We supply unmanned carriers to firms that mount their own equipment on them for work on large outdoor sites. We need a six-wheel, battery-electric, unmanned chassis with a load deck.

1. Volume is 50 a year. Build cost, parts and labour, is to stay under €45,000.
2. It carries 800 kg, spread over a flat, closed deck of at least 1,900 x 1,400 mm, no higher than 1,250 mm.
3. To go on our trailers it may be 2,650 mm long and 1,850 mm wide with the wheels straight, and weigh 1,700 kg empty.
4. Top speed is 60 km/h. Range is 110 km at 30 km/h. It recharges within 5 hours from a 230 V, 20 A supply.
5. Loaded, it starts on and climbs short 25 % ramps, and stays parked there without power.
6. It turns on a 3 m radius, measured to its middle, and can travel diagonally, 20 degrees off its heading, without turning its body.
7. Loaded, any one wheel can meet a 50 mm step or hole while the others keep their grip. Clearance under the hull is at least 250 mm.
8. A stop button, a radio stop, a broken wire or a lost supply must each halt the loaded vehicle from 60 km/h within 45 m on a dry road, without needing power.
9. It works in rain, spray and flying stones.
10. The customer's computer connects by CAN 2.0B at 500 kbit/s through an M12 socket.
11. The battery must come out with a workshop hoist while the vehicle stands on its wheels.
12. We are a sheet-metal and welding shop with some machining. There is no money for press dies or permanent casting moulds, and large panels must be deburred by hand, so keep that work short.

---

**What the wheels have to do**

I size for the brief's limits: 1,700 kg empty plus 800 kg is 24.5 kN, or 4.1 kN a wheel. A 25 % ramp asks for 24.5 x 0.243 = 5.9 kN. On 735 mm tyres, that is 364 N m at each of six driven wheels. At 60 km/h such a wheel turns at 433 rpm. The tyres are rated at 560 kg each.

**Where the motors go**

One motor per axle with a differential is cheaper, but a wheel hanging over a hole then takes the drive from its partner. Motors in the wheels avoid this, yet each motor weighs 18.3 kg, against 29.9 kg for tyre, rim and disc together. On rough tracks that mass belongs on the body. So each wheel has its own body-mounted motor, reducer and half shaft.

The motor gives 12 N m rated and 60 peak, up to 9,000 rpm. That speed allows a ratio of 20.8 at most; I take 19.3. A single stage with a 17-tooth pinion would need a 328-tooth wheel, 492 mm across at module 1.5. Two stages, 17:82 and 17:68, keep the shafts within 180.5 mm. At 96 % efficiency the wheel gets 222 N m rated and 1,111 peak. A loaded tyre at a friction of 0.8 passes about 1,200, so much more torque would only spin it.

At peak the final mesh carries 1,157 N m / 85 mm = 13.6 kN over a 40 mm face, about 450 MPa at the pinion's tooth root. Hence case-hardened 16MnCr5. The three shafts lie in one plane, so one reducer serves left and right. Its A356 case is sand-cast: 300 pairs of halves a year pay for a pattern, not for a mould. That asks for 2 degrees of draft and 8.5 mm walls.

**Turning and going sideways**

On a 3 m bend the inner front wheel needs 18.8 degrees and the outer 12.7. In diagonal travel both need the same angle. A linkage with one rack per axle can satisfy only one of these, so every wheel gets its own rack and motor, bought as a twin unit per axle.

The kingpin leans in 7.8 degrees and meets the ground 33 mm from the tyre's middle. Turning a standing wheel then takes 0.8 x 4.1 kN x 96 mm = 314 N m. Upright, 83 mm off, it would take about 400. At full lock the rack's 4.5 kN peak still gives at least 470 N m.

**Wheels that follow the ground**

Double wishbones leave room for steering and drive. Arms and half shaft are 328 mm between joints and lie parallel, with the tie rod almost equal, so travel hardly steers the wheel. The coil-over damper straddles the half shaft on a fork. Its 15 mm wire spring gives 129 N/mm.

Braking loads the two ball joints unequally. They stand 257.5 and 477.5 mm above the road, so the lower takes 477.5 / 220 = 2.2 times the tyre's force and the upper 1.2 times. The lower has an M16 stud, the upper M14. Lower arms are welded from 30 x 40 x 5 tube in S355, upper arms cut from 20 mm plate in S690QL. Knuckles are investment-cast 42CrMo4, because their lugs and steering arm point in several directions. Their wax patterns must be printed or come from soft tools, as there is no money for moulds; that is still to be priced.

**Three storeys under one deck**

The low place for the battery is between the axles, but steering and drives leave only about 240 mm there, and the pack is 768 mm long over its floor. Splitting it would double enclosures and heavy leads. So drives lie between the lower and middle rails, the battery and electrics on the middle rails, and the deck above. The price is cells centred about 770 mm up. How high the load's own centre may then lie before the vehicle tips in bends or on slopes has to be worked out before release.

The frame is mostly welded 60 x 60 mm tube. Walls are 8 or 6 mm, matching the M8 and M6 screws tapped into them, so closed tubes need no nuts. Laser-cut plates tie the three rails together beside each half shaft.

The deck rests on a grid of 60 x 40 x 6 tube on six posts. Three main bearers lie on the posts; the four between them pass their load out to the grid's sides. With the payload spread, the middle main bearer therefore sees about 450 N m at its posts, some 50 MPa at the screw holes. The deck is two folded halves of 3 mm aluminium, about 16 kg each; one steel sheet of 2 mm would weigh about 60.

Eight M10 bushes for the customer's equipment pass through the four welded bearers. They are welded from below, so that no bead lifts the deck. Their threads are closed at the bottom, and set screws close those not in use. Sealant round each bush keeps water from creeping in under the deck, and is renewed whenever the deck has been off.

**Skins without dies**

Most panels are 2 mm sheet, laser-cut and folded. Side skins, flares and deck halves are each one part used twice, turned half round. Small parts that a hand meets are tumbled; large ones are brushed, mainly on edges a hand can meet.

Folded liners in the arches and splash plates beside the rails keep spray and stones from the electrics. The struts must pass through, so the bay isn't watertight, and the electric units are sealed themselves.

**Energy and wiring**

Twenty-four 202 Ah iron phosphate cells in series give 76.8 V and 15.5 kWh. A 400 A fuse and service plug sit on the pack. Looms lie in hooks along the waist rails, and leads to motors and steering drop through grommets. The customer's computer has a CAN bus of its own.

**Stopping with nothing switched on**

Motor braking dies with the supply. Instead, two accumulators feed the calipers through two valves that power holds shut; each of the two stop channels holds one. At 75 bar a 48 mm front piston clamps with 13.6 kN. With pads at 0.35 on both faces and a 108 mm lever, that is 2.8 kN at the tyre. The 34 mm middle pistons give 1.4 kN, and the rear, reduced to 20 bar, 0.37 kN. The 12 V buffer battery then sets self-locking actuators, which hold the vehicle without power.

**Building and opening it**

The welded frame takes reducers, motors and steering units first, then six corners assembled on the bench, electrics, deck grid, battery, skins, wheels and deck. To remove the battery, unbolt and lift off the customer's equipment, undo 18 deck screws, three bearers with eight screws, the leads and six pack screws, and hoist by two ears.

**Check against the brief**

- Cost: not costed; parts and labour must be added up against the €45,000 before release. Shared left and right parts, folded panels, sand castings and bought drives serve it.
- Deck: met; 2,200 x 1,624 mm with cut corners, at most about 1,132 mm high when empty. A stop would throw a loose load off, so the grid has eight M10 bushes, 1,200 mm apart across and up to 1,630 mm along. At the tyres' grip 800 kg pushes with 0.8 x 7.85 = 6.3 kN. Four 8.8 screws drawn to 25 kN each hold 4 x 25 x 0.1 = 10 kN by friction alone.
- Size and mass: met; 2,365 x 1,645 mm, 1,480 kg. Steered wheels stand out further.
- Speed: gearing allows it at 8,360 rpm; to be tested.
- Range: missed when loaded; the draw is to be tested. The battery allows a mean of 4.2 kW and leaves no reserve, but rolling at 2 % takes 447 N x 8.33 m/s / (0.96 x 0.9) = 4.3 kW with motors and inverters at 90 %, before air and electronics. The 20 A supply limits the cure: with the charger at 94 % it gives 49 A, so 220 Ah in the 4.5 hours before the taper, a mean of 4.6 kW. Besides cells and a charger of that size, it needs tyres that roll at 1.5 %, which takes 3.2 kW; to be tested.
- Charging: not yet shown with the 202 Ah cells; 4 kW at 87.6 V is 46 A, and 202 Ah / 46 A = 4.4 h. A guessed half hour for the taper makes 4.9 of the 5 hours, so a full charge must be timed. Cells of 220 Ah at 49 A would take the whole 5 hours, which is to be tested.
- Ramp: the pull is there, at about 19 of 60 N m a motor with 2 % of rolling resistance. Rated torque holds about 14 %, so how long a steeper climb may last has to be worked out from the heating of motors and inverters. Parking needs 5.4 kN; the brakes should hold over twice that, to be tested.
- Turning: met; about 2.4 m, and over 20 degrees diagonally. Neighbouring treads clear by an estimated 7 mm at opposite lock, to be tested.
- Rough ground: met loaded, with 55 mm up and 65 down. Empty, only 35 down remain.
- Clearance: 282 mm loaded under the belly screws, with the tyres still round; their squash may take 32 mm, and is to be measured. The lower ball joints hang at about 225 beside the wheels.
- Emergency stop: 9.1 kN on 2,280 kg gives 4.0 m/s² and 35 m. The other 10 m, or 0.6 s at full speed, must cover the response and the spin of wheels and rotors; to be tested. A wire broken in one channel opens only one valve by itself, and none if it breaks between brake unit and inverters, so the controller then drops both channels, which has to fit in the same 0.6 s.
- Weather: to be tested.
- Computer link: the M12 socket and its bus are there; traffic at 500 kbit/s is to be tested.
- Battery removal: met, once the deck is cleared of equipment.

The tightest structural spot is the upper arm's front leg, estimated at 300 MPa in a stop at the tyres' grip. It needs a load test. S355 this thick yields at 345 MPa, too little margin for a part that holds a wheel. The arm is therefore S690QL, which yields at 690 but needs its own welding procedure.

**Open points**

Not yet in the model that follows:
- Larger cells and charger, and easier-rolling tyres: they hold up its release, as the pack may grow, though not lengthwise: the trays begin 11 mm from its floor.

design.py (build123d, millimetres) builds the pieces and their assembly, and ends with product, the parts list, where each made piece names the folder of its shop programs. Its other words: bodies: what moves as one, the first standing still; joins: how the copies of a body hold; joints: a tree, each at 0 in the pose drawn; stops: copies that meet at the end of a range; loops: pins that close a linkage; couples: gears, screws, belts and cables; rolls: how it runs on the floor; springs: their two ends; cables: drawn only; order: each copy with the way it comes from, and how far; show: about six seconds of the product at work; along: threaded on before the wire is fixed; carries: the load of its use; yearly: how many are made in a year; spec: the ratings, loads, sizes and flows of such a product; drives: what moves each axis; tools: tool points with their payload. Part 1 of 5:

FILE: design.py
"""Six-wheel unmanned chassis: six geared wheel drives, three steered axles, double wishbones, a tube frame under folded panels."""

import math
from functools import cache

from build123d import *


# The nose points to -y. The origin lies on the floor under the middle axle. A corner is drawn on the +x side, about its own axle.
LENGTH, WIDTH = 2365, 1645
AXLE_PITCH = 815
AXLES = (-AXLE_PITCH, 0, AXLE_PITCH)
CORNERS = [(side, y) for y in AXLES for side in (1, -1)]

# Wheels
TYRE_R, TYRE_W = (LENGTH - 2 * AXLE_PITCH) / 2, 255
WHEEL_X = (WIDTH - TYRE_W) / 2
GROOVES, GROOVE_W, GROOVE_DEEP = 20, 42, 13
BEAD_R, BEAD_HALF, BEAD_TOE_R = 177.8, 105, 174  # 14 inch bead seat; the tyre's toe is moulded smaller
RIM_R, RIM_HALF = 206, 117
SPOKES, SPOKE_W, SPOKE_GAP, SPOKE_TURN = 6, 32, 7, 30
PAD_IN, PAD_OUT, NUT_SEAT = 32, 52, 47  # faces of the rim's centre, from the wheel's middle plane
NUT_CONE, STUD_HOLE = 23, 14  # the wheel nuts' 60 degree seats
STUD_CIRCLE, STUDS, STUD_TURN, PILOT_D = 114.3, 4, 60, 68  # wheel face 4 x 114.3, M12 x 1.5

# Deck
DECK_L, DECK_W, DECK_TOP, DECK_EDGE, DECK_T, DECK_SEAM = 2200, 1624, 1117, 68, 3, 2
CUT_X, CUT_Y = 306, 126
CUT_ANGLE = math.degrees(math.atan2(CUT_Y, CUT_X))
DECK_SCREW_Z, DECK_SCREW_PITCH, DECK_END_PITCH = 1066, 366, 430
DECK_PLAY, GASKET_T, GASKET_W, SEAL_T = 3, 4, 52, 3  # foam fills the room that the welded grid needs inside the deck, and the seam

# Hull
SKIN_T = 2
HULL_X, SKIN_LOW, WAIST_Z = 378, 395, 812
ARCH_Z, ARCH_FOOT, ARCH_HEAD, ARCH_R = 650, 308, 275, 125
COWL_HALF, COWL_OUT, COWL_TOP, COWL_KNEE = 44, 80, 815, 26
SKIN_SCREW_Z, SKIN_SCREW_Y = 758, (-1060, -870, -580, -325, -70, 210, 495, 755)
FLARE_ANGLE, FLARE_Y, STEP_Z, STEP_X, WING_ANGLE = 45, 1104, 941, 582, 23
LAP, LAP_RIVET, LAP_PITCH = 26, 15, 240
WING_RIVET_X, WING_RIVET_Y = 778, (75, 233, 466, 700, 930)
VENT_Y, VENT_ROW, VENT_PITCH, VENT_ROWS, VENTS, VENT_L, VENT_W = 828, 98, (40, 24), 3, 7, 28, 6
BROW_Y, BROW_X, BROW_Z, BROW_SLOPE, BROW_RIVETS = 1108, 505, 955, 25, (44, 160)
END_WING_X = 690
NOSE_Y, NOSE_TOP, NOSE_KNEE, NOSE_LOW, NOSE_CHIN, NOSE_DEEP = 1160, 887, 470, 315, 197, 46
NOSE_ROOF_ANGLE, NOSE_FACET_ANGLE, NOSE_SOLE_ANGLE = 58, 45, 110  # each fold, from the face
NOSE_BEVEL, BEVEL_TOP, GUSSET_FOOT, GUSSET_BLUNT = 10, 3, 760, 7  # the upright edges are bevelled at 45 degrees; a triangle cuts each top corner, and narrows the bevel there
EDGE_BREAK = 0.2
FOLD_RELIEF = 0.5  # how far a relief reaches past a fold's radius
NOSE_SCREWS_AT = ((1138, 742), (1138, 626), (1138, 510), (1127, 447))
GRILLE_TOP, GRILLE_PITCH, GRILLE_W, GRILLE = 565, 33.5, 17, (512, 512, 512, 512, 412, 340)
LAMP_X, LAMP_Z, LAMP_D, LAMP_BODY = 258, 750, 166, 140
PROJECTOR, PROJECTOR_Z, BEZEL_SCREWS = (46, 34), 26, 18
SPRING_NOTCH = 43.5
LINER_HALF, LINER_SCREW_Y, LINER_TOP, LINER_LOW = 285, (225, 270), 646, 613
LINER_HEM = ((0, 580), (110, 592), (125, LINER_LOW))  # its lower edge, from the axle outward; it steps up over the motor's glands
LINER_RIDGE_X, LINER_LEAN = 432, 31  # at its top; the V stands out round the spring, and leans as the damper does at full bump
SPLASH_Z, SPLASH_PLAY, SPLASH_GAP, STEER_LEAD_X = 650, 2, 1, 298  # plates between the middle rails and the skins keep the tyres' spray from the electrics
GROMMET_HOLE, GROMMET_BORE, GROMMET_D, GROMMET_LIP = 16, 12, 19, 2
INLET_D, INLET_Z, SWITCH_X, SOCKET_X, SOCKET_D, STOP_D = 48, 735, 85, 135, 16, 22  # fittings in the tail

# Frame of 60 x 60 tube
TUBE, HEAVY, SLIM = 60, (8, 10), (6, 8)  # wall and corner radius: a wall is as thick as the screws that are tapped into it
RAIL_X, LOW_Z, MID_Z, WAIST_RAIL_Z = 240, 335, 630, 775
WAIST_X = HULL_X - SKIN_T - TUBE / 2
FRAME_Y, LOW_RAIL_Y = 1106, 1090
CROSS_FRONT, CROSS_REAR = -261, 165  # cross members, from each axle
POST_Y, POST_W = 400, 40  # the posts are narrow, so that the upper arms' bolts and their socket pass them
TOWER_NECK, TOWER_SHOULDER = (336, 650), 700  # a tower's outer edge stays behind the arch liner
TOWER_GAP, TOWER_T, LUG_R, ACCESS_D, CRADLE_ACCESS_D = 150, 8, 22, 28, 22
BULKHEAD_T, CRADLE_T, BRACKET_T, CAP_T = 6, 10, 5, 12
BRACKET_EYE_R, DAMPER_EYE_R, DAMPER_BRACKET_W = 20, 22, 82
BELLY_T, BELLY_PITCH, BELLY_SCREW_Y = 4, 726, 300
FAN_X, FAN_Z, FAN_S, FAN_T, FAN_PITCH, FAN_BORE, GUARD_T = 66, 485, 120, 38, 105, 116, 1.6
EARTH_AT = (180, 690)
# Deck grid of 60 x 40 x 6 tube
BEARER_W, BEARER_H, BEARER_WALL, BEARER_R, BEARERS = 40, 60, 6, 8, 7
GRID_Z = DECK_TOP - DECK_T - BEARER_H
GRID_X, LIP_X = DECK_W / 2 - DECK_T - DECK_PLAY, DECK_W / 2 - DECK_T - 2
GRID_HOLE, KEY_HOLE, GRID_WASHER = 13, 24, (20, 2.5)
SEAT_L, SEAT_W, SEAT_T, SEAT_SCREW, HATCH_PLAY = 76, 50, 10, 25, 3  # the three middle bearers are screwed on seats, and come out for the battery
LEDGE_X, LEDGE_Y = 796, 950
DECK_BUSH, DECK_BUSH_X, DECK_BUSH_TAP, DECK_BUSH_HOLE = (22, 64), 600, (10, 25), 14  # the customer's fixing points: diameter and length, place, thread and its depth, and the hole in the deck

# Suspension: arms, tie rod and half shaft are equally long and parallel
KINGPIN_X, BALL_RISE, BALL_LEAN = 612, 110, 15  # so near the tyre's middle that neighbouring treads clear at opposite full lock
PIVOT_OUT = 38  # a bracket's hole, from its back
LINK_X, LINK_DROP = KINGPIN_X + BALL_LEAN - (RAIL_X + TUBE / 2 + PIVOT_OUT), LOW_Z - (TYRE_R - BALL_RISE)
LINK, DROOP = math.hypot(LINK_X, LINK_DROP), math.degrees(math.atan2(LINK_DROP, LINK_X))
BUMP, REBOUND = 70, 50  # at the wheel; bare, the vehicle stands 15 higher; with the rated load it stands 15 lower, braking at 0.45 g takes the rest, and then the bump stop shares the load
EYE, EYE_L, BUSH_D, BUSH_L, BUSH_CORE, PIVOT_D, BUSH_PRESS = 45, 42, 35, 48, 22, 12, 0.08
FORK_GAP, CORE_LEAD, EYE_BALL = BUSH_L + 0.4, 1, 29  # each fork is welded on a gauge of this width, and its bolt draws it shut on the core
LEG, LEG_H, LEG_WALL, LEG_R, LEG_ANGLE = 30, 40, 5, 6, 30
TIP_R, TIP_FLAT, PERCH_S, PERCH_W = 30, 32, 202, 40
UPPER_T, UPPER_ROOT_W, UPPER_LEG_W, UPPER_ANGLE, UPPER_WINDOW, UPPER_WINDOW_S = 20, 40, 26, 20, 50, (75, 220)
UPPER_FRONT_W, UPPER_FRONT_S = 34, (60, 100)  # the straight front leg bends under braking, so it widens once it is past the tower plate
UPPER_BUSH_Y, SPACER_D, SPACER_WALL = ((FORK_GAP - TOWER_GAP) / 2, 160), 25, 6  # the motor leaves no room ahead, so the arm's base is widened to the rear
UPPER_HOLES, UPPER_HOLE_D = [(38, UPPER_BUSH_Y[0]), (38, UPPER_BUSH_Y[1]), (270, 0)], 6.6  # they hold the arm while its seat is bored
JOINT_D, JOINT_BALL, JOINT_STUD, JOINT_STAND, JOINT_DEEP, JOINT_PRESS = 40, 28, 14, 28, 25, 0.08
LOWER_JOINT_BALL, LOWER_JOINT_STUD = 32, 16  # the lower joint carries the spring and twice the tyre's braking force, so it is a size larger than the upper
STUD_END, LOWER_STUD_END = 16, 18  # a ball stud's thread, past its lug
TAPER, TAPER_OVER, TAPER_PRESS = 1 / 10, 1, 0.03  # ball studs: taper 1:10, its small end so much over the thread, and drawn so tight by its nut
DAMPER_TOP = (314, 712)
FORK_T, FORK_L, FORK_W, CROWN_T = 5, 141, 34, 12
SPRING_D, SPRING_WIRE, SPRING_COILS, SPRING_FREE, SPRING_FITTED, SPRING_SEAT = 90, 15, 9.5, 272, 236, 36  # shot-peened SiCr wire, ground ends; 129 N/mm: 1.1 kN at full rebound, 9.8 kN and 720 MPa at full bump; solid at 173, and 186 long on the flattened bump stop
PILOT_H, PILOT_LEAD = 18, 1.5  # each seat's pilot stands higher than the spring's end coil
# Knuckle and hub, from the kingpin
WEB_IN, WEB_OUT, BOSS_OUT, BOSS_R, LUG_T, LUG_W, LUG_FILLET = 42, 62, 92, 46, 18, 40, 6
HUB_BEARING, BEARING_IN, BEARING_PRESS, STUD_PRESS = (40, 72, 37), 47, 0.06, 0.08
HUB_SHOULDER_D, HUB_FILLET, RING_CORNER = 54, 4, 4.5  # the bearing's inner ring is rounded to clear the spindle's fillet
CLIP_D, CLIP_SLOT = 75, 2.65  # DIN 472, 72 x 2.5
STEER_ARM, STEER_W, STEER_END_H, TIE_STAND, TIE_STUD = 130, 34, 34, 26, 12
EAR_Y, EAR_Z = 90, 44
DISC_R, DISC_T, DISC_IN, HAT_T = 120, 10, 90, 6
HUB_FACE, HUB_FLANGE_T, HUB_FLANGE_D, HUB_PILOT_L = WHEEL_X + PAD_IN - HAT_T - KINGPIN_X, 12, 140, 14
SPLINE, MOTOR_SPLINE, SPLINE_PLAY = (23, 28, 6), (13, 16, 3.5), (0.1, 0.3, 0.08)  # ISO 14, six splines: inner, outer, width
CV_R, CAGE_R, CAGE_W, STAR_R, TRUNNION_D = 38, 30, 16, 20, 12
PLUNGE, SNAP_WIRE, SNAP_D = 10, 1.6, 24.6  # the shaft slides so far each way in the inner joint, whose bell sits between its shoulder and a snap ring behind the spline
BUMP_STOP_L = 24
# Steering: each wheel has a rack and a motor of its own, so that all six roll round one centre in a bend and stand parallel for diagonal travel
RACK_Y, RACK_TRAVEL, RACK_END, RACK_FEET, RACK_FOOT_Y = 148, 55, 262, (-180, -60, 60, 180), 180
RACK_D, RACK_COLLAR, RACK_HEAD, PINION_X, STEER_MOTOR, STEER_MOTOR_R, STEER_PLUGS = 28, 12, (36, 10), 128, (92, 25, 90), 42, (50, -50)

# Reducer, 17:82 and 17:68; its x runs from the output to the motor, its z outward from the case's back
PINION, FIRST_WHEEL, FINAL_WHEEL, FIRST_MODULE, FINAL_MODULE, BACKLASH = 17, 82, 68, 1.5, 2.5, 0.1
RATIO = FIRST_WHEEL * FINAL_WHEEL / PINION**2
LAY_U = FINAL_MODULE * (PINION + FINAL_WHEEL) / 2
INPUT_U = LAY_U + FIRST_MODULE * (PINION + FIRST_WHEEL) / 2
REDUCER_X, REDUCER_TILT = 55, 15
HALF, FLANGE_T, FLOOR_T, CASE_WALL, DRAFT, BOSS_H = 67, 15, 10, 8, 2, 24
TUB_R, FLANGE_OUT, BOLT_OUT = (100, 90), 22, 11
FIRST_Z, FINAL_Z, COVER_SEAT_Z = (28, 53), (58, 98), 104
CASE_BEARINGS = ((40, 80, 18), (25, 62, 17), (17, 40, 12))  # output, lay shaft, input
COVER_BEARINGS = ((45, 75, 16), (25, 62, 17), (30, 55, 13))
END_FLOAT, FIRST_PRESS, FINAL_PRESS, RING_PRESS = 0.2, 0.05, 0.08, 0.012  # each gear's press fit carries the peak torque without its key; bearing seats k5
FIRST_SEAT, FINAL_SEAT, FIRST_KEY, FINAL_KEY = 30, 50, (8, 7, 20, 4), (14, 9, 36, 5.5)  # DIN 6885: width, height, length, depth in the shaft
SEAL, SPIGOT_D, SPIGOT_L, MOTOR_CIRCLE, MOTOR_SCREW_TURN = (45, 62, 8), 110, 4, 160, 30
PLUG_AT, PLUG_D, DOWEL_D, DOWEL_SLOT = (-20, 75), 12, 8, 9  # a plug on each side of the output: the lower drains, the upper fills and breathes
LEVEL_U = -62  # filled until oil runs out here (1.1 l), the first gear dips 14 and throws oil on its pinion
MOTOR_D, MOTOR_L, MOTOR_FLANGE_T, TERMINAL_OUT, TERMINAL_UP, TERMINAL_PITCH, RESOLVER_OUT = 144, 203, 12, 161, 118, 35, 137

# Battery and electrics
FLOOR_Z = MID_Z + TUBE / 2
CELL, CELLS, CELL_POST, POST_H, LINER_T = (174, 54, 200), 12, 61.5, 5, 0.5
PACK_PAD_T, PACK_PAD_GAP, PAD_CORNER = 4, 3, 5  # foam on both faces of every cell parts the cans, and takes their 0.5 of tolerance and 0.5 of swelling
CELL_PITCH, POST_TOP = CELL[1] + PACK_PAD_GAP, LINER_T + CELL[2] + POST_H
ROW_X, STACK_L = CELL_POST + CELL_PITCH / 2, CELLS * CELL_PITCH + PACK_PAD_GAP
BUSBAR_W, BUSBAR_T, BUSBAR_END, WELD_HOLE, HUMP_W, HUMP_ANGLE = 40, 3, 16, 10, 30, 60  # the hump lets two posts move apart
PACK_FLOOR_T, PACK_END_T, PACK_HALF, PACK_H, PACK_FLOOR_Y = 6, 8, 183, 255, 384
PUSH_ROOM, PUSH_SCREW_L, PRESSED_H = 45, 55, 190  # the stack goes in with room to spare; two screws push it up to length, and nuts lock them
PACK_END_Y = (STACK_L + PUSH_ROOM) / 2
PACK_SIDE_T, EAR_W, EAR_H, EAR_HOLE = 3, 60, 45, 25
GLAND_D, GLAND_Z, LEAD_D = 25, 219, 21
BLOCK, BLOCK_Z, BLOCK_SCREW, BLOCK_TAP, BAR_PLAY, BAR_SLOT, TERMINAL_WASHER = (108, 40, 35), 180, 23, 18, 0.3, (13, 9), (18, 2)  # terminal block; its screws, from the outside of the front plate
BREAKER, BREAKER_Z, BREAKER_FEET, END_FEET = (250, 64, 125), 122, (280, 95), (145, 160)
TRAY_T, TRAY_X, TRAY_FROM, TRAY_TO = 8, 268, 395, 1095
TRAY_Z = FLOOR_Z + TRAY_T
FOOT_T = 5
INVERTER, FUSE_BOX, CHARGER, CONVERTER, BRAKE_UNIT = (190, 150, 65), (300, 220, 100), (220, 280, 90), (250, 150, 60), (200, 130, 110)
POST_OUT, POST_IN, POST_Z, RESOLVER_PLUG, THREE_POSTS = 12, 25, 32, (17, 14), (-TERMINAL_PITCH, 0, TERMINAL_PITCH)
STOP_PLUG = (-50, TERMINAL_PITCH / 2)  # on an inverter's top
FEED_X, BRANCH_X, FEED_Y = 115, 45, range(-70, 71, 28)
CONTACTOR, CONTACTOR_FOOT, CONTACTOR_POSTS, COIL_Z = (42, 58), 28, 11, 20
HOOK_W, HOOK_H, HOOK_Z, HOOKS = 42, 68, 750, 7
ACCUMULATOR, ACCUMULATOR_Y, VALVE_BLOCK, VALVE_BLOCK_X = (64, 91), 33, (90, 90, 85), 45
REDUCING_VALVE, REAR_PORTS, PORT_DEEP = (19, 40), (15, 60), 10  # across flats and length; the rear brakes' ports, from the block's middle and its foot
BUFFER, BUFFER_POST, BUFFER_POST_H, FUSE_H, STRAP_W, STRAP_SCREW_L = (181, 77, 167), (70, -26), 8, 24, 40, 175
BOARD, BOARD_HOLES, STANDOFF_H = (130, 90, 1.6), (120, 80), 10
HOUSING, HOUSING_WALL, HOUSING_FLOOR, HOUSING_FOOT, HOUSING_LID_T = (160, 164, 60), 3, 8, 18, 4
BOARD_PLUGS = {"supply": (30, -1), "chassis bus": (-35, -1), "host bus": (-35, 1), "drive bus": (-10, 1), "stop loop": (30, 1)}  # x, and the edge
SOCKETS, SOCKET_PITCH, SOCKET_Z, PLUG_L = ("host bus", "chassis bus", "drive bus", "supply", "stop loop"), 29, 36, 55  # all in the wall that faces the skin, 159 away; a straight M12 plug is 55 long and wants a pitch of 28


def sin(degrees):
    return math.sin(math.radians(degrees))


def cos(degrees):
    return math.cos(math.radians(degrees))


def tan(degrees):
    return math.tan(math.radians(degrees))


# ---------------------------------------------------------------- places

X, Y, Z = Vector(1, 0, 0), Vector(0, 1, 0), Vector(0, 0, 1)
ABOVE = (Align.CENTER, Align.CENTER, Align.MIN)
BELOW = (Align.CENTER, Align.CENTER, Align.MAX)
HOME, TURNED, OVER = Location(), Rot(0, 0, 180), Rot(180, 0, 0)


def spot(point, z, x=None):
    """A place at a point, with its z (and its x) along the given directions."""
    return Plane(point, x_dir=x, z_dir=z).location


def across(place):
    """The same place on the other side of the vehicle, for a piece that is symmetric about its own XZ plane."""
    p = Plane(place)
    return spot(*(Vector(-v.X, v.Y, v.Z) for v in (p.origin, p.z_dir, p.x_dir)))


def corners(*places, then=(HOME,)):
    """These places at each of the six corners; then: places within each."""
    return [Pos(0, y, 0) * (p if side > 0 else across(p)) * q for side, y in CORNERS for p in places for q in then]


def both(*places):
    """These places, and the same turned half round about the vehicle's middle."""
    return [turn * p for turn in (HOME, TURNED) for p in places]


def within(at, places):
    """These places as a piece that stands at the given place sees them."""
    return [at.inverse() * p for p in places]


def grid(dx, dy, z=0):
    return [Pos(i * dx / 2, j * dy / 2, z) for i in (-1, 1) for j in (-1, 1)]


def ring(radius, angles, z=0):
    return [Pos(radius * cos(a), radius * sin(a), z) for a in angles]


def inset_corner(inset):
    """Where the front and the cut corner of the deck's outline meet, so far inside it."""
    return Vector(DECK_W / 2 - CUT_X - inset * tan(CUT_ANGLE / 2), inset - DECK_L / 2, 0)


CUT_WAY = Vector(cos(CUT_ANGLE), sin(CUT_ANGLE), 0)
FLARE_UP, WING_UP = Vector(cos(FLARE_ANGLE), 0, sin(FLARE_ANGLE)), Vector(cos(WING_ANGLE), 0, sin(WING_ANGLE))
FLARE_OUT, WING_OUT = Y.cross(FLARE_UP), Y.cross(WING_UP)
FLARE_ROOT = Vector(HULL_X, 0, WAIST_Z) + FLARE_OUT * SKIN_T


def on_wing(x):
    return Vector(x, 0, STEP_Z + (x - STEP_X) * tan(WING_ANGLE))


DECK_SIDE_SCREWS = [spot((DECK_W / 2, (k - 2.5) * DECK_SCREW_PITCH, DECK_SCREW_Z), X) for k in range(6)]
DECK_END_SCREWS = [spot((k * DECK_END_PITCH, -DECK_L / 2, DECK_SCREW_Z), -Y) for k in (-1, 0, 1)]
SKIN_SCREWS = [spot((HULL_X, y, SKIN_SCREW_Z), X) for y in SKIN_SCREW_Y]
NOSE_SCREWS = [spot((s * HULL_X, -y, z), X * s) for s in (1, -1) for y, z in NOSE_SCREWS_AT]
LAP_RIVETS = [spot(FLARE_ROOT + FLARE_UP * LAP_RIVET + Y * (k - 4.5) * LAP_PITCH, FLARE_OUT) for k in range(10)]
WING_RIVETS = [spot(on_wing(WING_RIVET_X) + Y * s * y, WING_OUT) for s in (-1, 1) for y in WING_RIVET_Y]
BROW_SIDE_RIVETS = [spot(FLARE_ROOT + FLARE_UP * up - Y * (FLARE_Y - 14), FLARE_OUT) for up in BROW_RIVETS]
BROW_ALL_RIVETS = BROW_SIDE_RIVETS + [across(p) for p in BROW_SIDE_RIVETS]
BELLY_Z = LOW_Z - TUBE / 2 - BELLY_T
BELLY_SCREWS = [spot((s * RAIL_X, k * BELLY_PITCH + j * BELLY_SCREW_Y, BELLY_Z), -Z) for k in (-1, 0, 1) for s in (1, -1) for j in (-1, 1)]
GRID_SCREWS = [Pos(side * WAIST_X, y, GRID_Z + BEARER_WALL) for side, y in CORNERS]
NOSE_FACE, TAIL_FACE = Plane((0, -NOSE_Y, 0), X, -Y), Plane((0, NOSE_Y, 0), -X, Y)
LAMPS = [NOSE_FACE.location * Pos(s * LAMP_X, LAMP_Z) for s in (1, -1)]
STOPS = [TAIL_FACE.location * Pos(s * LAMP_X, LAMP_Z) for s in (1, -1)]
INLET, MAIN_SWITCH, RECEIVER, HOST_SOCKET = (TAIL_FACE.location * Pos(x, INLET_Z) for x in (0, -SWITCH_X, SWITCH_X, SOCKET_X))
FANS = [spot((s * FAN_X, -FRAME_Y - BULKHEAD_T, FAN_Z), -Y, X) for s in (1, -1)]
FAN_SCREWS = [f * p for f in FANS for p in grid(FAN_PITCH, FAN_PITCH, FAN_T + GUARD_T)[::3]]
LINER_SCREWS = [spot((RAIL_X + TUBE / 2 + SKIN_T, s * y, MID_Z), X) for s in (1, -1) for y in LINER_SCREW_Y]
EARTH_SCREW = spot((EARTH_AT[0], -FRAME_Y, EARTH_AT[1]), Y)

# Frame
AT_LOW_RAIL, AT_MID_RAIL, AT_WAIST_RAIL = (spot((x, 0, z), Y, X) for x, z in ((RAIL_X, LOW_Z), (RAIL_X, MID_Z), (WAIST_X, WAIST_RAIL_Z)))
LOW_CROSS_Y = [y + CROSS_FRONT for y in AXLES] + [FRAME_Y - TUBE / 2]
AT_RACK_MEMBERS = [spot((0, y + CROSS_REAR, LOW_Z), X, Y) for y in AXLES]
AT_CROSS_MEMBERS = [spot((0, y, LOW_Z), X, Y) for y in LOW_CROSS_Y] + [spot((0, y - CROSS_FRONT, MID_Z), X, Y) for y in AXLES]
POST_L, DECK_POST_L = MID_Z - LOW_Z - TUBE, GRID_Z - CAP_T - WAIST_RAIL_Z - TUBE / 2
GRID_MID = GRID_Z + BEARER_H / 2
GRID_NEAR = inset_corner(DECK_T + SKIN_T)
GRID_FAR = GRID_NEAR + CUT_WAY * ((GRID_X - GRID_NEAR.X) / cos(CUT_ANGLE))
AT_SIDE_BEARER = spot((GRID_X - BEARER_W / 2, 0, GRID_MID), Y, X)
AT_END_BEARER = spot((0, GRID_NEAR.Y + BEARER_W / 2, GRID_MID), X, -Y)
AT_CORNER_BEARER = spot(GRID_NEAR + Z.cross(CUT_WAY) * BEARER_W / 2 + Z * GRID_MID, CUT_WAY, CUT_WAY.cross(Z))
AT_BEARERS = [spot((0, (k - 3) * AXLE_PITCH / 3, GRID_MID), X, -Y) for k in range(BEARERS)]
AT_SEATS = [Pos(0, p.position.Y, 0) * turn * Pos(GRID_X - BEARER_W - SEAT_SCREW, 0, GRID_Z) for p in AT_BEARERS[2:5] for turn in (HOME, TURNED)]
SEAT_SCREWS = [p * Pos(0, 0, BEARER_WALL) for p in AT_SEATS]
DECK_BUSHES = [Pos(s * DECK_BUSH_X, AT_BEARERS[k].position.Y, GRID_Z + BEARER_H) for k in (0, 6, 1, 5) for s in (1, -1)]  # in the bearers that are welded in
AT_GASKET = spot((GRID_X, 0, GRID_MID), X, Y)

# One corner
LINK_WAY = Vector(LINK_X, 0, -LINK_DROP)
OUTER_CV = Vector(KINGPIN_X, 0, TYRE_R)
KINGPIN = Vector(-BALL_LEAN, 0, BALL_RISE)
LOWER_BALL, UPPER_BALL, TIE_BALL = OUTER_CV - KINGPIN, OUTER_CV + KINGPIN, OUTER_CV + Y * STEER_ARM
LOWER_PIVOT, UPPER_PIVOT, INNER_CV = LOWER_BALL - LINK_WAY, UPPER_BALL - LINK_WAY, OUTER_CV - LINK_WAY
RACK_BALL = INNER_CV + Y * RACK_Y
LOWER_SINK, UPPER_LIFT = JOINT_DEEP - LEG_H / 2, JOINT_DEEP - UPPER_T / 2  # each arm lies so far off its ball, against the joint's collar
LOWER_REACH, UPPER_REACH = (math.sqrt(LINK**2 - off**2) for off in (LOWER_SINK, UPPER_LIFT))
PIVOT_Y = (LOWER_REACH - EYE / 2) * tan(LEG_ANGLE)
AT_LOWER = Pos(LOWER_PIVOT) * Rot(0, DROOP + math.degrees(math.asin(LOWER_SINK / LINK)), 0)
AT_UPPER = Pos(UPPER_PIVOT) * Rot(0, DROOP - math.degrees(math.asin(UPPER_LIFT / LINK)), 0)
AT_TIP = AT_LOWER * Pos(LOWER_REACH, 0, 0)
AT_LOWER_JOINT, AT_UPPER_JOINT = AT_TIP * Pos(0, 0, LOWER_SINK), AT_UPPER * Pos(UPPER_REACH, 0, -UPPER_LIFT) * OVER
AT_PERCH_EYE = AT_LOWER * Pos(PERCH_S, 0, (LEG_H + EYE) / 2)
DAMPER_HEAD, DAMPER_FOOT = Vector(DAMPER_TOP[0], 0, DAMPER_TOP[1]), AT_PERCH_EYE.position
DAMPER_WAY, DAMPER_L = (DAMPER_FOOT - DAMPER_HEAD).normalized(), (DAMPER_FOOT - DAMPER_HEAD).length
AT_DAMPER = spot(DAMPER_HEAD, DAMPER_WAY, Y.cross(DAMPER_WAY))
ARM_RANGE = [math.degrees(math.asin((LINK_DROP + down) / LINK)) - DROOP for down in (-BUMP, REBOUND)]
DAMPER_RANGE = [(LOWER_PIVOT + (DAMPER_FOOT - LOWER_PIVOT).rotate(Axis.Y, a) - DAMPER_HEAD).length - DAMPER_L for a in ARM_RANGE]
AT_KNUCKLE = spot(OUTER_CV, X, Y)
TIE_WAY = TIE_BALL - RACK_BALL
AT_TIE = spot(RACK_BALL, TIE_WAY.cross(Z.cross(TIE_WAY)), TIE_WAY)
PIVOTS = [LOWER_PIVOT - Y * PIVOT_Y, LOWER_PIVOT + Y * PIVOT_Y, DAMPER_HEAD, DAMPER_FOOT]
UPPER_BUSHES = [spot(UPPER_PIVOT + Y * y, Y) for y in UPPER_BUSH_Y]
BUSHES, DAMPER_EYES = [spot(p, Y) for p in PIVOTS[:2]] + UPPER_BUSHES, [spot(p, Y) for p in PIVOTS[2:]]
UPPER_LUG_Y, SPACER_L = UPPER_BUSH_Y[1] + (FORK_GAP + TOWER_T) / 2, UPPER_BUSH_Y[1] - UPPER_BUSH_Y[0] - FORK_GAP
CHEEKS = [FORK_GAP / 2 + t for t in (BRACKET_T, BRACKET_T, BRACKET_T, FORK_T)]
STUD_ANGLES = [STUD_TURN + 360 * k / STUDS for k in range(STUDS)]
EARS = [Pos(-EAR_Y, s * EAR_Z, WEB_IN) * OVER for s in (1, -1)]
LUG_OUT = BALL_RISE - JOINT_STAND

# One drive
REDUCER_WAY = Vector(0, -cos(REDUCER_TILT), sin(REDUCER_TILT))
AT_REDUCER = spot((REDUCER_X, 0, INNER_CV.Z), X, REDUCER_WAY)
STAR_WAY = LINK_WAY.cross(REDUCER_WAY).normalized()
AT_SHAFT, AT_HUB, AT_WHEEL = spot(INNER_CV, LINK_WAY, STAR_WAY), spot(OUTER_CV, X, REDUCER_WAY), spot((WHEEL_X, 0, TYRE_R), X, REDUCER_WAY)
CAGES = [spot(p, REDUCER_WAY.cross(STAR_WAY), REDUCER_WAY) for p in (INNER_CV, OUTER_CV)]
SHAFTS_U = (0, LAY_U, INPUT_U)
MOTOR_FACE = (AT_REDUCER * Pos(INPUT_U, 0, 2 * HALF)).position
AT_MOTOR = spot(MOTOR_FACE, X, Z)


def round_output(*angles):
    return ring(TUB_R[0] + BOLT_OUT, angles)


def round_input(*angles):
    return [Pos(INPUT_U, 0) * p for p in ring(TUB_R[1] + BOLT_OUT, angles)]


CASE_SCREWS = round_output(135, -135) + round_input(60, -60) + [Pos(INPUT_U / 2, s * (sum(TUB_R) / 2 + BOLT_OUT)) for s in (1, -1)]
MOUNTS = round_output(180, 90 + REDUCER_TILT) + round_input(90, 30)  # the four that lie below, on the cradle
MOUNT_HOLES = MOUNTS + round_output(-90 - REDUCER_TILT) + round_input(-90, -30)
PLUGS, LEVEL_PLUG = [Pos(PLUG_AT[0], s * PLUG_AT[1]) * OVER for s in (1, -1)], Pos(LEVEL_U, 0) * OVER
DOWELS = round_output(157.5) + round_input(0)
DOWEL_LINE = (DOWELS[1].position - DOWELS[0].position).get_signed_angle(X, Z)  # as the cover, which lies the other way up, sees it
MOTOR_SCREWS = [Pos(INPUT_U, 0) * p for p in ring(MOTOR_CIRCLE / 2, [a + s * MOTOR_SCREW_TURN for a in (0, 180) for s in (1, -1)])]
CRADLE_X = REDUCER_X + HALF - FLANGE_T - CRADLE_T
MOTOR_GROMMETS = [Pos(MOTOR_FACE.X + out, MOTOR_FACE.Y + y, SPLASH_Z) for out, y in [*((TERMINAL_OUT, y) for y in THREE_POSTS), (RESOLVER_OUT, 0)]]
STEER_GROMMET = Pos(STEER_LEAD_X, RACK_Y + STEER_MOTOR[0], SPLASH_Z)
RACK_SCREWS = [Pos(x, RACK_FOOT_Y, LOW_Z + TUBE / 2 + 10) for x in RACK_FEET]

# Electrics, on the two trays
AT_INVERTERS = [Pos(0, y, 0) * Rot(0, 0, 90 - 90 * s) * Pos(145, 0, TRAY_Z) for y in (-990, -490, 640) for s in (1, -1)]
AT_FUSE_BOX, AT_CHARGER, AT_CONVERTER = Pos(0, -740, TRAY_Z), Pos(-110, 920, TRAY_Z), Pos(-120, 478, TRAY_Z)
AT_BRAKE_UNIT, AT_BUFFER, AT_CONTROLLER = Pos(120, 830, TRAY_Z), Pos(120, 1005, TRAY_Z), Pos(135, 478, TRAY_Z) * Rot(0, 0, 90)
AT_CONTACTORS = [Pos(0, y, TRAY_Z) for y in (600, 680)]  # the converter's and the charger's
UNITS = [*((p, INVERTER) for p in AT_INVERTERS), (AT_FUSE_BOX, FUSE_BOX), (AT_CHARGER, CHARGER), (AT_CONVERTER, CONVERTER), (AT_BRAKE_UNIT, BRAKE_UNIT)]


def feet(size, z=0):
    return grid(size[0] - 20, size[1] - 16, z)


CONTACTOR_FEET = [Pos(s * CONTACTOR_FOOT, 0, FOOT_T) for s in (1, -1)]
UNIT_SCREWS = [at * p for at, size in UNITS for p in feet(size, FOOT_T)] + [at * p for at in AT_CONTACTORS for p in CONTACTOR_FEET]
STRAP_SCREWS = [Pos(0, s * (BUFFER[1] / 2 + 3.5), BUFFER[2] + SKIN_T) for s in (1, -1)]
AT_TERMINAL_FUSE = AT_BUFFER * Pos(*BUFFER_POST, BUFFER[2] + BUFFER_POST_H)
STRAP_TAPS = [AT_BUFFER * p * Pos(0, 0, -BUFFER[2]) for p in STRAP_SCREWS]
HOUSING_FEET = grid(HOUSING[0] - 12, HOUSING[1] + HOUSING_FOOT, FOOT_T)
HOUSING_BOSSES = grid(HOUSING[0] - 14, HOUSING[1] - 14, HOUSING[2])
HOUSING_SCREWS = [AT_CONTROLLER * p for p in HOUSING_FEET]
STANDOFFS, AT_BOARD = grid(*BOARD_HOLES, HOUSING_FLOOR), AT_CONTROLLER * Pos(0, 0, HOUSING_FLOOR + STANDOFF_H)
AT_SOCKETS = {name: spot(((k - 2) * SOCKET_PITCH, -HOUSING[1] / 2, SOCKET_Z), -Y, X) for k, name in enumerate(SOCKETS)}
AT_ACCUMULATORS = [Pos(VALVE_BLOCK_X, s * ACCUMULATOR_Y, VALVE_BLOCK[2]) for s in (1, -1)]
AT_VALVES = [spot((VALVE_BLOCK_X + s * REAR_PORTS[0], VALVE_BLOCK[1] / 2, REAR_PORTS[1]), Y) for s in (1, -1)]
TRAY_SCREWS = [Pos(s * (RAIL_X + 15), end * y, TRAY_Z) for end in (-1, 1) for y in (TRAY_FROM + 15, TRAY_TO - 15) for s in (1, -1)]
AT_PACK = Pos(0, 0, FLOOR_Z + PACK_FLOOR_T)
PACK_SCREWS = [Pos(s * RAIL_X, y, FLOOR_Z + PACK_FLOOR_T) for y in (-300, 0, 300) for s in (1, -1)]
LID_SCREWS = grid(2 * PACK_HALF + 36, 2 * PACK_END_Y - 60, SKIN_T)
STACK_Y, STACK_Z = PACK_END_Y - STACK_L, LINER_T + CELL[2] / 2
CELL_Y = [STACK_Y + PACK_PAD_GAP + CELL[1] / 2 + k * CELL_PITCH for k in range(CELLS)]
PACK_PADS = [spot((0, STACK_Y + PACK_PAD_GAP / 2 + k * CELL_PITCH, STACK_Z), Y, X) for k in range(CELLS + 1)]
PUSH_SCREWS = [spot((s * ROW_X, -PACK_END_Y - PACK_END_T, STACK_Z), -Y, X) for s in (1, -1)]
BUSBARS = [Pos(s * (ROW_X + (CELL_POST if k % 2 == 0 else -CELL_POST)), CELL_Y[k] + CELL_PITCH / 2, POST_TOP) * Rot(0, 0, 90) for s in (1, -1) for k in range(CELLS - 1)] + [Pos(0, CELL_Y[-1], POST_TOP)]
GLANDS = [spot((s * ROW_X, -PACK_END_Y - PACK_END_T, GLAND_Z), -Y, Z) for s in (1, -1)]
AT_TERMINAL_BARS = [Pos(s * CELL_PITCH / 2, CELL_Y[0] - CELL_PITCH / 2, POST_TOP) * Rot(0, 0, -90) for s in (1, -1)]
TERMINALS = [Pos(s * CELL_PITCH / 2, BLOCK_SCREW - PACK_END_Y - PACK_END_T, POST_TOP) for s in (1, -1)]
AT_BREAKER = spot((0, -PACK_END_Y - PACK_END_T, BREAKER_Z + BREAKER[2] / 2), -Y, X)
AT_MONITOR = spot((0, PACK_END_Y + PACK_END_T, END_FEET[1]), Y, -X)
BREAKER_SCREWS = grid(*BREAKER_FEET, FOOT_T)
END_SCREWS = [Pos(s * END_FEET[0], 0, FOOT_T) for s in (1, -1)]


# ---------------------------------------------------------------- features that many pieces share

def outline(points, plane=Plane.XY, radii=None):
    """A closed outline on a plane; radii: {index of a corner: its radius}."""
    with BuildSketch(plane) as sketch:
        with BuildLine():
            Polyline(*points, close=True)
        make_face()
        for k, radius in (radii or {}).items():
            fillet(sketch.vertices().sort_by_distance((*points[k], 0))[0], radius)
    return sketch.sketch


def mirrored(half):
    """The points of a half outline, and back again on the other side of its second axis."""
    return [*half, *((-a, b) for a, b in reversed(half) if a)]


def wall(plane, points, t, radii=None):
    """A flat wall of sheet, from the plane up."""
    extrude(outline(points, plane, radii), amount=t, dir=plane.z_dir)


def bend(plane, a, b, angle, t):
    """The bend along the edge a-b of a wall that lies to the right of it. The inner radius is t, and a positive angle folds up. Gives the plane of the flange: x along the edge from a, y outward."""
    start, end = plane.from_local_coords(a), plane.from_local_coords(b)
    way = (end - start).normalized()
    axis = Axis(start + plane.z_dir * (2 * t if angle > 0 else -t), way if angle > 0 else -way)
    revolve(Face(Wire.make_polygon([start, end, end + plane.z_dir * t, start + plane.z_dir * t])), axis, abs(angle))
    return Plane(axis.position + (start - axis.position).rotate(axis, abs(angle)), way, plane.z_dir.rotate(axis, abs(angle)))


def setback(angle, t):
    """From the sharp outer corner of a bend to where its radius starts."""
    return 2 * t * tan(abs(angle) / 2)


def meet(point, way, on, normal):
    """Where a line meets a plane."""
    return point + way * ((on - point).dot(normal) / way.dot(normal))


def tray(plane, points, t, flanges, gap=0.3):
    """A pan with a convex outline (clockwise, outer sizes) and mitred flanges; flanges: (angle, depth) or None for each edge."""
    rim = [Vector(*p) for p in points]
    ways = [(b - a).normalized() for a, b in zip(rim, rim[1:] + rim[:1])]
    lines = [p + w.cross(Z) * (setback(f[0], t) if f else 0) for p, w, f in zip(rim, ways, flanges)]
    base = [meet(lines[k], ways[k], lines[k - 1], ways[k - 1].cross(Z)) for k in range(len(rim))]
    wall(plane, [(p.X, p.Y) for p in base], t)
    planes = [f and bend(plane, base[k] + ways[k] * gap, base[(k + 1) % len(rim)] - ways[k] * gap, f[0], t) for k, f in enumerate(flanges)]
    for k, (p, f) in enumerate(zip(planes, flanges)):
        if f:
            reach, span = f[1] / sin(f[0]) - setback(f[0], t), (base[(k + 1) % len(rim)] - base[k]).length - 2 * gap
            ends = []
            for other, square, away in ((planes[k - 1], 0, gap), (planes[(k + 1) % len(rim)], span, -gap)):
                ends.append([(meet(p.from_local_coords((0, v, t)), p.x_dir, other.origin + other.z_dir * t, other.z_dir) - p.origin).dot(p.x_dir) + away if other else square for v in (0, reach)])
            wall(p, [(ends[0][0], 0), (ends[0][1], reach), (ends[1][1], reach), (ends[1][0], 0)], t)


def deburred(panel, t=SKIN_T, shortest=1, open_to_hand=lambda edge: True):
    """A panel too large for the tumbler, as it leaves the brushing bench: its cut edges are broken, but for the screw and rivet holes."""
    with BuildPart() as brushed:
        add(panel)
        cuts = [f for f in brushed.faces() if any(abs(e.length - t) < 1e-3 for e in f.edges()) and 2 * f.area / sum(e.length for e in f.edges()) < t]
        edges = [e for f in cuts for e in f.edges() if e.length > shortest and abs(e.length - t) > 1e-3 and not (e.is_closed and e.radius < 5)]
        chamfer([e for e in edges if open_to_hand(e)], EDGE_BREAK)
    return brushed.part


def facet_plane(corners):
    """The plane of a facet whose corners run clockwise as seen from its metal's side."""
    a, b, c = corners[:3]
    return Plane(a, b - a, (c - b).cross(b - a))


def sides(corners):
    return list(zip(corners, corners[1:] + corners[:1]))


def facet_rim(name, facets, folds, t, gap=0.3):
    """A facet's corners, drawn back for the radius and its relief at each fold, and for a gap at each other seam."""
    plane, lines = facet_plane(facets[name]), []
    for a, b in sides(facets[name]):
        way, back = (b - a).normalized(), 0
        for other in (n for n in facets if (b, a) in sides(facets[n])):
            angle = plane.z_dir.get_signed_angle(facet_plane(facets[other]).z_dir, way)
            back = setback(angle, t) / (1 if angle > 0 else 2) + FOLD_RELIEF if {name, other} in folds else t * tan(angle / 2) + gap / 2
        lines.append((a + way.cross(plane.z_dir) * back, way))
    return [meet(*lines[k], lines[k - 1][0], lines[k - 1][1].cross(plane.z_dir)) for k in range(len(lines))]


def folded(facets, folds, t):
    """One blank of flat facets, given by their outer corners. folds: the pairs of them that share a bend."""
    rims = {name: facet_rim(name, facets, folds, t) for fold in folds for name in sorted(fold)}
    for name, rim in rims.items():
        plane = facet_plane(facets[name])
        wall(plane, [tuple(plane.to_local_coords(p))[:2] for p in rim], t)
    for first, second in (sorted(fold) for fold in folds):
        a, b = next((a, b) for a, b in sides(facets[first]) if (b, a) in sides(facets[second]))
        plane, way = facet_plane(facets[first]), (b - a).normalized()
        near, far = sides(rims[first])[sides(facets[first]).index((a, b))], sides(rims[second])[sides(facets[second]).index((b, a))]
        start, end = max(0, (far[1] - near[0]).dot(way)) + FOLD_RELIEF, min((p - near[0]).dot(way) for p in (near[1], far[0])) - FOLD_RELIEF
        along, length = Plane(near[0] + way * start, way, plane.z_dir), end - start
        lead = [(0, 0), (0, FOLD_RELIEF), (length, FOLD_RELIEF), (length, 0)]
        wall(along, lead, t)
        wall(bend(along, *lead[1:3], plane.z_dir.get_signed_angle(facet_plane(facets[second]).z_dir, way), t), lead, t)


def strip(points, t, plane=Plane.XY):
    """The section of a folded strip whose metal lies to the left of the points."""
    path = [Vector(*p) for p in points]
    ways = [(b - a).normalized() for a, b in zip(path, path[1:])]
    lefts = [Z.cross(w) for w in ways]
    other = [p + (m + n) * (t / (1 + m.dot(n))) for p, m, n in zip(path, lefts[:1] + lefts, lefts + lefts[-1:])]
    radii = {}
    for k in range(1, len(path) - 1):
        radii[k], radii[-1 - k] = (2 * t, t) if ways[k - 1].cross(ways[k]).Z > 0 else (t, 2 * t)
    return outline([(p.X, p.Y) for p in path + other[::-1]], plane, radii)


def hat(half, high, foot, plane):
    """The section of a cover with two feet; half and high are inner sizes."""
    return strip(mirrored([(-half - foot, 0), (-half, 0), (-half, high)]), SKIN_T, plane)


def turned(profile, radii=None):
    """A body turned about z from (radius, z) points."""
    revolve(outline(profile, Plane.XZ, radii), Axis.Z)


def steps(*rounds, lead=0.5):
    """The profile of a shaft from (diameter, from, to) steps, with a lead-in at both ends."""
    points = [p for d, a, b in rounds for p in ((d / 2, a), (d / 2, b))]
    (r0, z0), (r1, z1) = points[0], points[-1]
    return [(0, z0), (r0 - lead, z0), (r0, z0 + lead), *points[1:-1], (r1, z1 - lead), (r1 - lead, z1), (0, z1)]


def bushing(outer, bore, a, b, lead=0.5):
    """The profile of a ring with a lead-in at both ends of its bore."""
    return [(bore / 2 + lead, a), (outer / 2, a), (outer / 2, b), (bore / 2 + lead, b), (bore / 2, b - lead), (bore / 2, a + lead)]


def box_section(w, h, t, r, plane=Plane.XY):
    with BuildSketch(plane) as section:
        RectangleRounded(w, h, r)
        RectangleRounded(w - 2 * t, h - 2 * t, r - t, mode=Mode.SUBTRACT)
    return section.sketch


def mitre(point, normal):
    """Saws off what lies on the normal's side."""
    split(bisect_by=Plane(point, z_dir=normal), keep=Keep.BOTTOM)


def spline_points(size, shaft=False):
    """The outline of a straight-sided spline; a shaft's has the play taken off."""
    inner, outer, w = (s - play * shaft for s, play in zip(size, SPLINE_PLAY))
    feet_at, tips_at = (math.sqrt(d**2 - w**2) / 2 for d in (inner, outer))
    tooth = [(feet_at, -w / 2), (tips_at, -w / 2), (tips_at, w / 2), (feet_at, w / 2)]
    return [(x * cos(a) - y * sin(a), x * sin(a) + y * cos(a)) for a in range(0, 360, 60) for x, y in tooth]


def gear(module, teeth, z):
    """Involute teeth of 20 degrees, one of them on +x."""  # hobbed and hardened, their flanks not ground
    pitch = module * teeth / 2
    base, tip, root = pitch * cos(20), pitch + module, pitch - 1.25 * module

    def flank(radius, side, tooth):
        press = math.degrees(math.acos(min(base / radius, 1)))
        half = 90 / teeth - math.degrees(BACKLASH / 2 / pitch) + math.degrees(tan(20) - tan(press)) - 20 + press
        return radius * cos(360 * tooth / teeth + side * half), radius * sin(360 * tooth / teeth + side * half)

    low = max(base, root)
    with BuildSketch(Plane.XY.offset(z)) as sketch:
        with BuildLine():
            edges = []
            for k in range(teeth):
                for side in (-1, 1):
                    edges.append(Edge.make_three_point_arc(*(flank(r, side, k) for r in (low, (low + tip) / 2, tip))))
                    if low > root:
                        edges.append(Edge.make_line(flank(root, side, k), flank(low, side, k)))
                edges += [Edge.make_line(flank(tip, -1, k), flank(tip, 1, k)), Edge.make_line(flank(root, 1, k), flank(root, -1, k + 1))]
            add(edges)
        make_face()
    return sketch.sketch


def oval(r0, r1, length, plane=Plane.XY):
    """Two circles, at the origin and so far along x, and the tangents that join them."""
    a = math.degrees(math.acos((r0 - r1) / length))
    near, far = [(r0 * cos(a), s * r0 * sin(a)) for s in (1, -1)], [(length + r1 * cos(a), s * r1 * sin(a)) for s in (1, -1)]
    with BuildSketch(plane) as sketch:
        with BuildLine():
            ThreePointArc(near[0], (-r0, 0), near[1])
            Line(near[1], far[1])
            ThreePointArc(far[1], (length + r1, 0), far[0])
            Line(far[0], near[0])
        make_face()
    return sketch.sketch


# ---------------------------------------------------------------- deck and hull

def make_deck_half():  # bedded in sealant round each deck bush
    x, y = DECK_W / 2, DECK_L / 2
    with BuildPart() as deck:
        tray(Plane((0, 0, DECK_TOP), X, -Z), mirrored([(-x, DECK_SEAM / 2), (-x, y - CUT_Y), (CUT_X - x, y)]), DECK_T, [(90, DECK_EDGE)] * 5 + [None])
        with Locations(*both(*DECK_SIDE_SCREWS), *DECK_END_SCREWS):
            Hole(3.5, 5)
        with Locations(*(p * Pos(0, 0, DECK_T) for p in DECK_BUSHES)):
            Hole(DECK_BUSH_HOLE / 2, 5)
    return deck.part


def make_deck_gasket():
    with BuildPart() as gasket:
        with BuildSketch():
            Rectangle(-2 * GRID_FAR.Y - 20, GASKET_W)
        extrude(amount=GASKET_T)
        with Locations(*within(AT_GASKET, DECK_SIDE_SCREWS)):
            Hole(4)
    return gasket.part


def make_seam_seal():
    with BuildPart() as seal:
        Box(DECK_W - 4 * DECK_T, SEAL_T, DECK_T, align=(Align.CENTER, Align.MIN, Align.MAX))
    return seal.part

def nose_facets():
    """The outer faces of nose and tail: face, roof and sole, and on each side a bevel, a cheek, a corner triangle and a chin."""
    side, x, back = HULL_X - SKIN_T, HULL_X - SKIN_T - NOSE_BEVEL, NOSE_Y - BROW_Y - 1.5
    top, knee, chin = (Vector(u, -NOSE_Y, z) for u, z in ((x, NOSE_TOP), (x, NOSE_KNEE), (NOSE_CHIN, NOSE_LOW)))
    slant = (knee - chin).normalized().cross(Y) * -sin(NOSE_FACET_ANGLE) - Y * cos(NOSE_FACET_ANGLE)
    eave, ridge = (Vector(u, deep - NOSE_Y, NOSE_TOP + deep / tan(NOSE_ROOF_ANGLE)) for u, deep in ((x + BEVEL_TOP, BEVEL_TOP), (side, back)))
    foot = Vector(side, NOSE_BEVEL - NOSE_Y, GUSSET_FOOT)
    jowl, tip = (meet(Vector(side, deep - NOSE_Y, 0), Z, knee, slant) for deep in (NOSE_BEVEL, NOSE_DEEP))
    heel = meet(Vector(0, NOSE_DEEP - NOSE_Y, NOSE_LOW - NOSE_DEEP / tan(NOSE_SOLE_ANGLE)), X, knee, slant)

    def other(*corners):
        return [Vector(-p.X, p.Y, p.Z) for p in reversed(corners)]

    middle = {"face": [chin, knee, top], "roof": [top, eave, ridge], "sole": [heel, chin]}
    left = {"bevel": [top, knee, jowl, foot, eave], "cheek": [foot, jowl, tip, ridge], "gusset": [eave, foot, ridge], "chin": [knee, chin, heel, tip, jowl]}
    return {**{n: half + other(*half) for n, half in middle.items()}, **{f"left {n}": c for n, c in left.items()}, **{f"right {n}": other(*c) for n, c in left.items()}}


NOSE_FACETS = nose_facets()
NOSE_FOLDS = [{"face", "roof"}, {"face", "sole"}, *(fold for s in ("left", "right") for fold in ({"face", f"{s} chin"}, {"face", f"{s} bevel"}, {f"{s} bevel", f"{s} cheek"}))]
GUSSET_PLANE = facet_plane(NOSE_FACETS["left gusset"])
AT_GUSSET = GUSSET_PLANE.offset(SKIN_T / 2).location


def make_side_skin():
    plane, top = Plane((HULL_X - SKIN_T, 0, 0), Y, X), WAIST_Z - SKIN_T * tan(FLARE_ANGLE / 2)
    foot, jowl, tip, ridge = NOSE_FACETS["left cheek"]  # its ends follow the cheeks of nose and tail
    end = [meet(jowl, tip - jowl, Y * (10 - AXLE_PITCH - ARCH_FOOT), Y), jowl, foot, meet(foot, ridge - foot, Z * top, Z)]
    with BuildPart() as skin:
        wall(plane, mirrored([(p.Y + 1, p.Z) for p in end]) + [(AXLE_PITCH, SKIN_LOW), (-AXLE_PITCH, SKIN_LOW)], SKIN_T)
        for y in AXLES:
            arch = [(y + a, z) for a, z in mirrored([(-ARCH_FOOT, SKIN_LOW), (-ARCH_HEAD, ARCH_Z)])]
            extrude(outline(arch, plane, {1: ARCH_R, 2: ARCH_R}), amount=5, both=True, mode=Mode.SUBTRACT)
            notch = [(y + a, z) for a, z in mirrored([(-SPRING_NOTCH, ARCH_Z - 1), (-10, COWL_TOP - 40)])]  # room for the spring
            extrude(outline(notch, plane), amount=5, both=True, mode=Mode.SUBTRACT)
        lap = bend(plane, (-FLARE_Y, top), (FLARE_Y, top), 90 - FLARE_ANGLE, SKIN_T)
        wall(lap, [(0, 0), (0, LAP - 1), (2 * FLARE_Y, LAP - 1), (2 * FLARE_Y, 0)], SKIN_T)
        with Locations(*SKIN_SCREWS, *both(*NOSE_SCREWS)):
            Hole(3.5, 4)
        with Locations(*LAP_RIVETS):
            Hole(2.5, 5)
    return skin.part


def make_cowl():
    """The V-shaped cover over a damper; its edges stand on the plane x = 0."""
    apex, foot, tip = Vector(0, 0, COWL_TOP - ARCH_Z), Vector(0, -COWL_HALF, 0), Vector(COWL_OUT, 0, 0)
    ridge, normal = (tip - apex).normalized(), (foot - apex).cross(tip - apex).normalized()
    fold = 2 * math.degrees(math.asin(abs(normal.Y)))
    plane = Plane(apex, ridge, normal)
    f, t, back = plane.to_local_coords(foot), plane.to_local_coords(tip), SKIN_T * tan(fold / 2)
    start, knee = f.X * back / -f.Y, t.X - COWL_KNEE
    under = t + (f - t) * 0.2
    facet = [(start, -back), (knee, -back), (under.X, under.Y), (f.X, f.Y)]
    with BuildPart() as cowl:
        wall(plane, facet, SKIN_T)
        wall(bend(plane, facet[0], facet[1], -fold, SKIN_T), [(u - start, -back - v) for u, v in facet], SKIN_T)
    return cowl.part


WING_FOOT = STEP_X + SKIN_T / tan(WING_ANGLE)  # here the wing stands on the flare's step, and is stitch-welded and sealed from inside


def flare_end(x):
    """How far flare and wing reach along the vehicle, so far out."""
    corner = inset_corner(DECK_T + 2 * SKIN_T + 0.05)
    return -corner.Y - (x - corner.X) * tan(CUT_ANGLE)


def make_flare():
    """The upper side: a slope with the vents, and a flat step."""
    slope, edge = Plane(FLARE_ROOT, -Y, -FLARE_OUT), WING_FOOT + 1
    rise = (STEP_Z - FLARE_ROOT.Z) / sin(FLARE_ANGLE) - SKIN_T * tan(FLARE_ANGLE / 2)
    step_x = (FLARE_ROOT + FLARE_UP * rise).X + SKIN_T * sin(FLARE_ANGLE)
    a, b = flare_end(step_x), flare_end(edge)
    with BuildPart() as flare:
        wall(slope, mirrored([(-FLARE_Y, 3), (-FLARE_Y, rise - 4), (-a, rise)]), SKIN_T)
        wall(bend(slope, (-a, rise), (a, rise), -FLARE_ANGLE, SKIN_T), [(0, 0), (a - b, edge - step_x), (a + b, edge - step_x), (2 * a, 0)], SKIN_T)
        with BuildSketch(slope):
            with Locations((-VENT_Y, VENT_ROW), (VENT_Y, VENT_ROW)):
                with GridLocations(*VENT_PITCH, VENTS, VENT_ROWS):
                    SlotOverall(VENT_L, VENT_W)
        extrude(amount=SKIN_T, mode=Mode.SUBTRACT)
        with Locations(*LAP_RIVETS, *both(*BROW_ALL_RIVETS)):
            Hole(2.5, 3)
    return flare.part


def make_wing():
    """Reaches from the flare's step out under the deck's edge, and ends in an upright lip."""
    plane, reach = Plane(on_wing(WING_FOOT), -Y, -WING_OUT), (LIP_X - WING_FOOT) / cos(WING_ANGLE) - setback(90 - WING_ANGLE, SKIN_T)
    b, c = flare_end(WING_FOOT), flare_end(LIP_X)
    with BuildPart() as wing:
        wall(plane, mirrored([(-b, 0), (-c, reach)]), SKIN_T)
        lip = bend(plane, (-c, reach), (c, reach), 90 - WING_ANGLE, SKIN_T)
        wall(lip, [(0, 0), (0, GRID_Z - 1 - lip.origin.Z), (2 * c, GRID_Z - 1 - lip.origin.Z), (2 * c, 0)], SKIN_T)
        with Locations(*WING_RIVETS):
            Hole(2.5, 3)
    return wing.part


CORNER_START = inset_corner(DECK_T + 1.5 * SKIN_T)
AT_CORNER_PLATE = spot(CORNER_START, Z, CUT_WAY)


def make_corner_plate():
    """Closes the flare's end under a cut corner of the deck."""
    def along(x):
        return (x - CORNER_START.X) / cos(CUT_ANGLE)

    lip_x = LIP_X - 1
    with BuildPart() as plate:
        wall(Plane.XZ.offset(-SKIN_T / 2), [(8, STEP_Z + 1), (8, GRID_Z - 1), (along(lip_x), GRID_Z - 1), (along(lip_x), on_wing(lip_x).Z), (along(STEP_X), STEP_Z)], SKIN_T)
    return plate.part


def make_end_panel():
    corner = inset_corner(DECK_T)
    plane, half = Plane((0, corner.Y, 0), -X, Y), corner.X - setback(CUT_ANGLE, SKIN_T)
    low, top, reach = STEP_Z + 2, DECK_TOP - 9, (END_WING_X - corner.X) / cos(CUT_ANGLE)
    wing = [(0, 0), (DECK_SCREW_Z - low, reach), (top - low, reach), (top - low, 0)]
    with BuildPart() as panel:
        wall(plane, mirrored([(-half, low), (-half, top)]), SKIN_T)
        wall(bend(plane, (-half, low), (-half, top), CUT_ANGLE, SKIN_T), wing, SKIN_T)
        wall(bend(plane, (half, top), (half, low), CUT_ANGLE, SKIN_T), [(top - low - u, v) for u, v in wing], SKIN_T)
        with Locations(*DECK_END_SCREWS):
            Hole(3.5, 8)
    return panel.part


def make_brow():
    """Closes the hull between the flares, above and behind the nose."""
    def edge(up, side):
        p = FLARE_ROOT + FLARE_UP * up - FLARE_OUT * (SKIN_T + setback(90, SKIN_T))
        return side * p.X, p.Z

    plane, first, last = Plane((0, -BROW_Y, 0), -X, Y), LAP + 4, BROW_RIVETS[-1] + 12
    roof = (BROW_Y - DECK_L / 2 + DECK_T - SKIN_T - 0.5) / sin(BROW_SLOPE)
    with BuildPart() as brow:
        wall(plane, mirrored([edge(0, -1), edge(last + 2, -1), (-BROW_X, STEP_Z + 2), (-BROW_X, BROW_Z)]), SKIN_T)
        for a, b in ((edge(first, -1), edge(last, -1)), (edge(last, 1), edge(first, 1))):
            wall(bend(plane, a, b, 90, SKIN_T), [(0, 0), (0, 26), (last - first, 26), (last - first, 0)], SKIN_T)
        wall(bend(plane, (-BROW_X, BROW_Z), (BROW_X, BROW_Z), BROW_SLOPE, SKIN_T), [(0, 0), (0, roof), (2 * BROW_X, roof), (2 * BROW_X, 0)], SKIN_T)
        with Locations(*BROW_ALL_RIVETS):
            Hole(2.5, 5)
    return brow.part


@cache
def end_cap():
    """What nose and tail share: the faceted pan, its grille, and the holes for its clinch nuts."""
    with BuildPart() as cap:
        folded(NOSE_FACETS, NOSE_FOLDS, SKIN_T)
        with BuildSketch(NOSE_FACE):
            for k, length in enumerate(GRILLE):
                with Locations((0, GRILLE_TOP - k * GRILLE_PITCH)):
                    RectangleRounded(length, GRILLE_W, 4)
        extrude(amount=-SKIN_T, mode=Mode.SUBTRACT)
        with Locations(*NOSE_SCREWS):
            Hole(4.35, 5)
    return cap.part
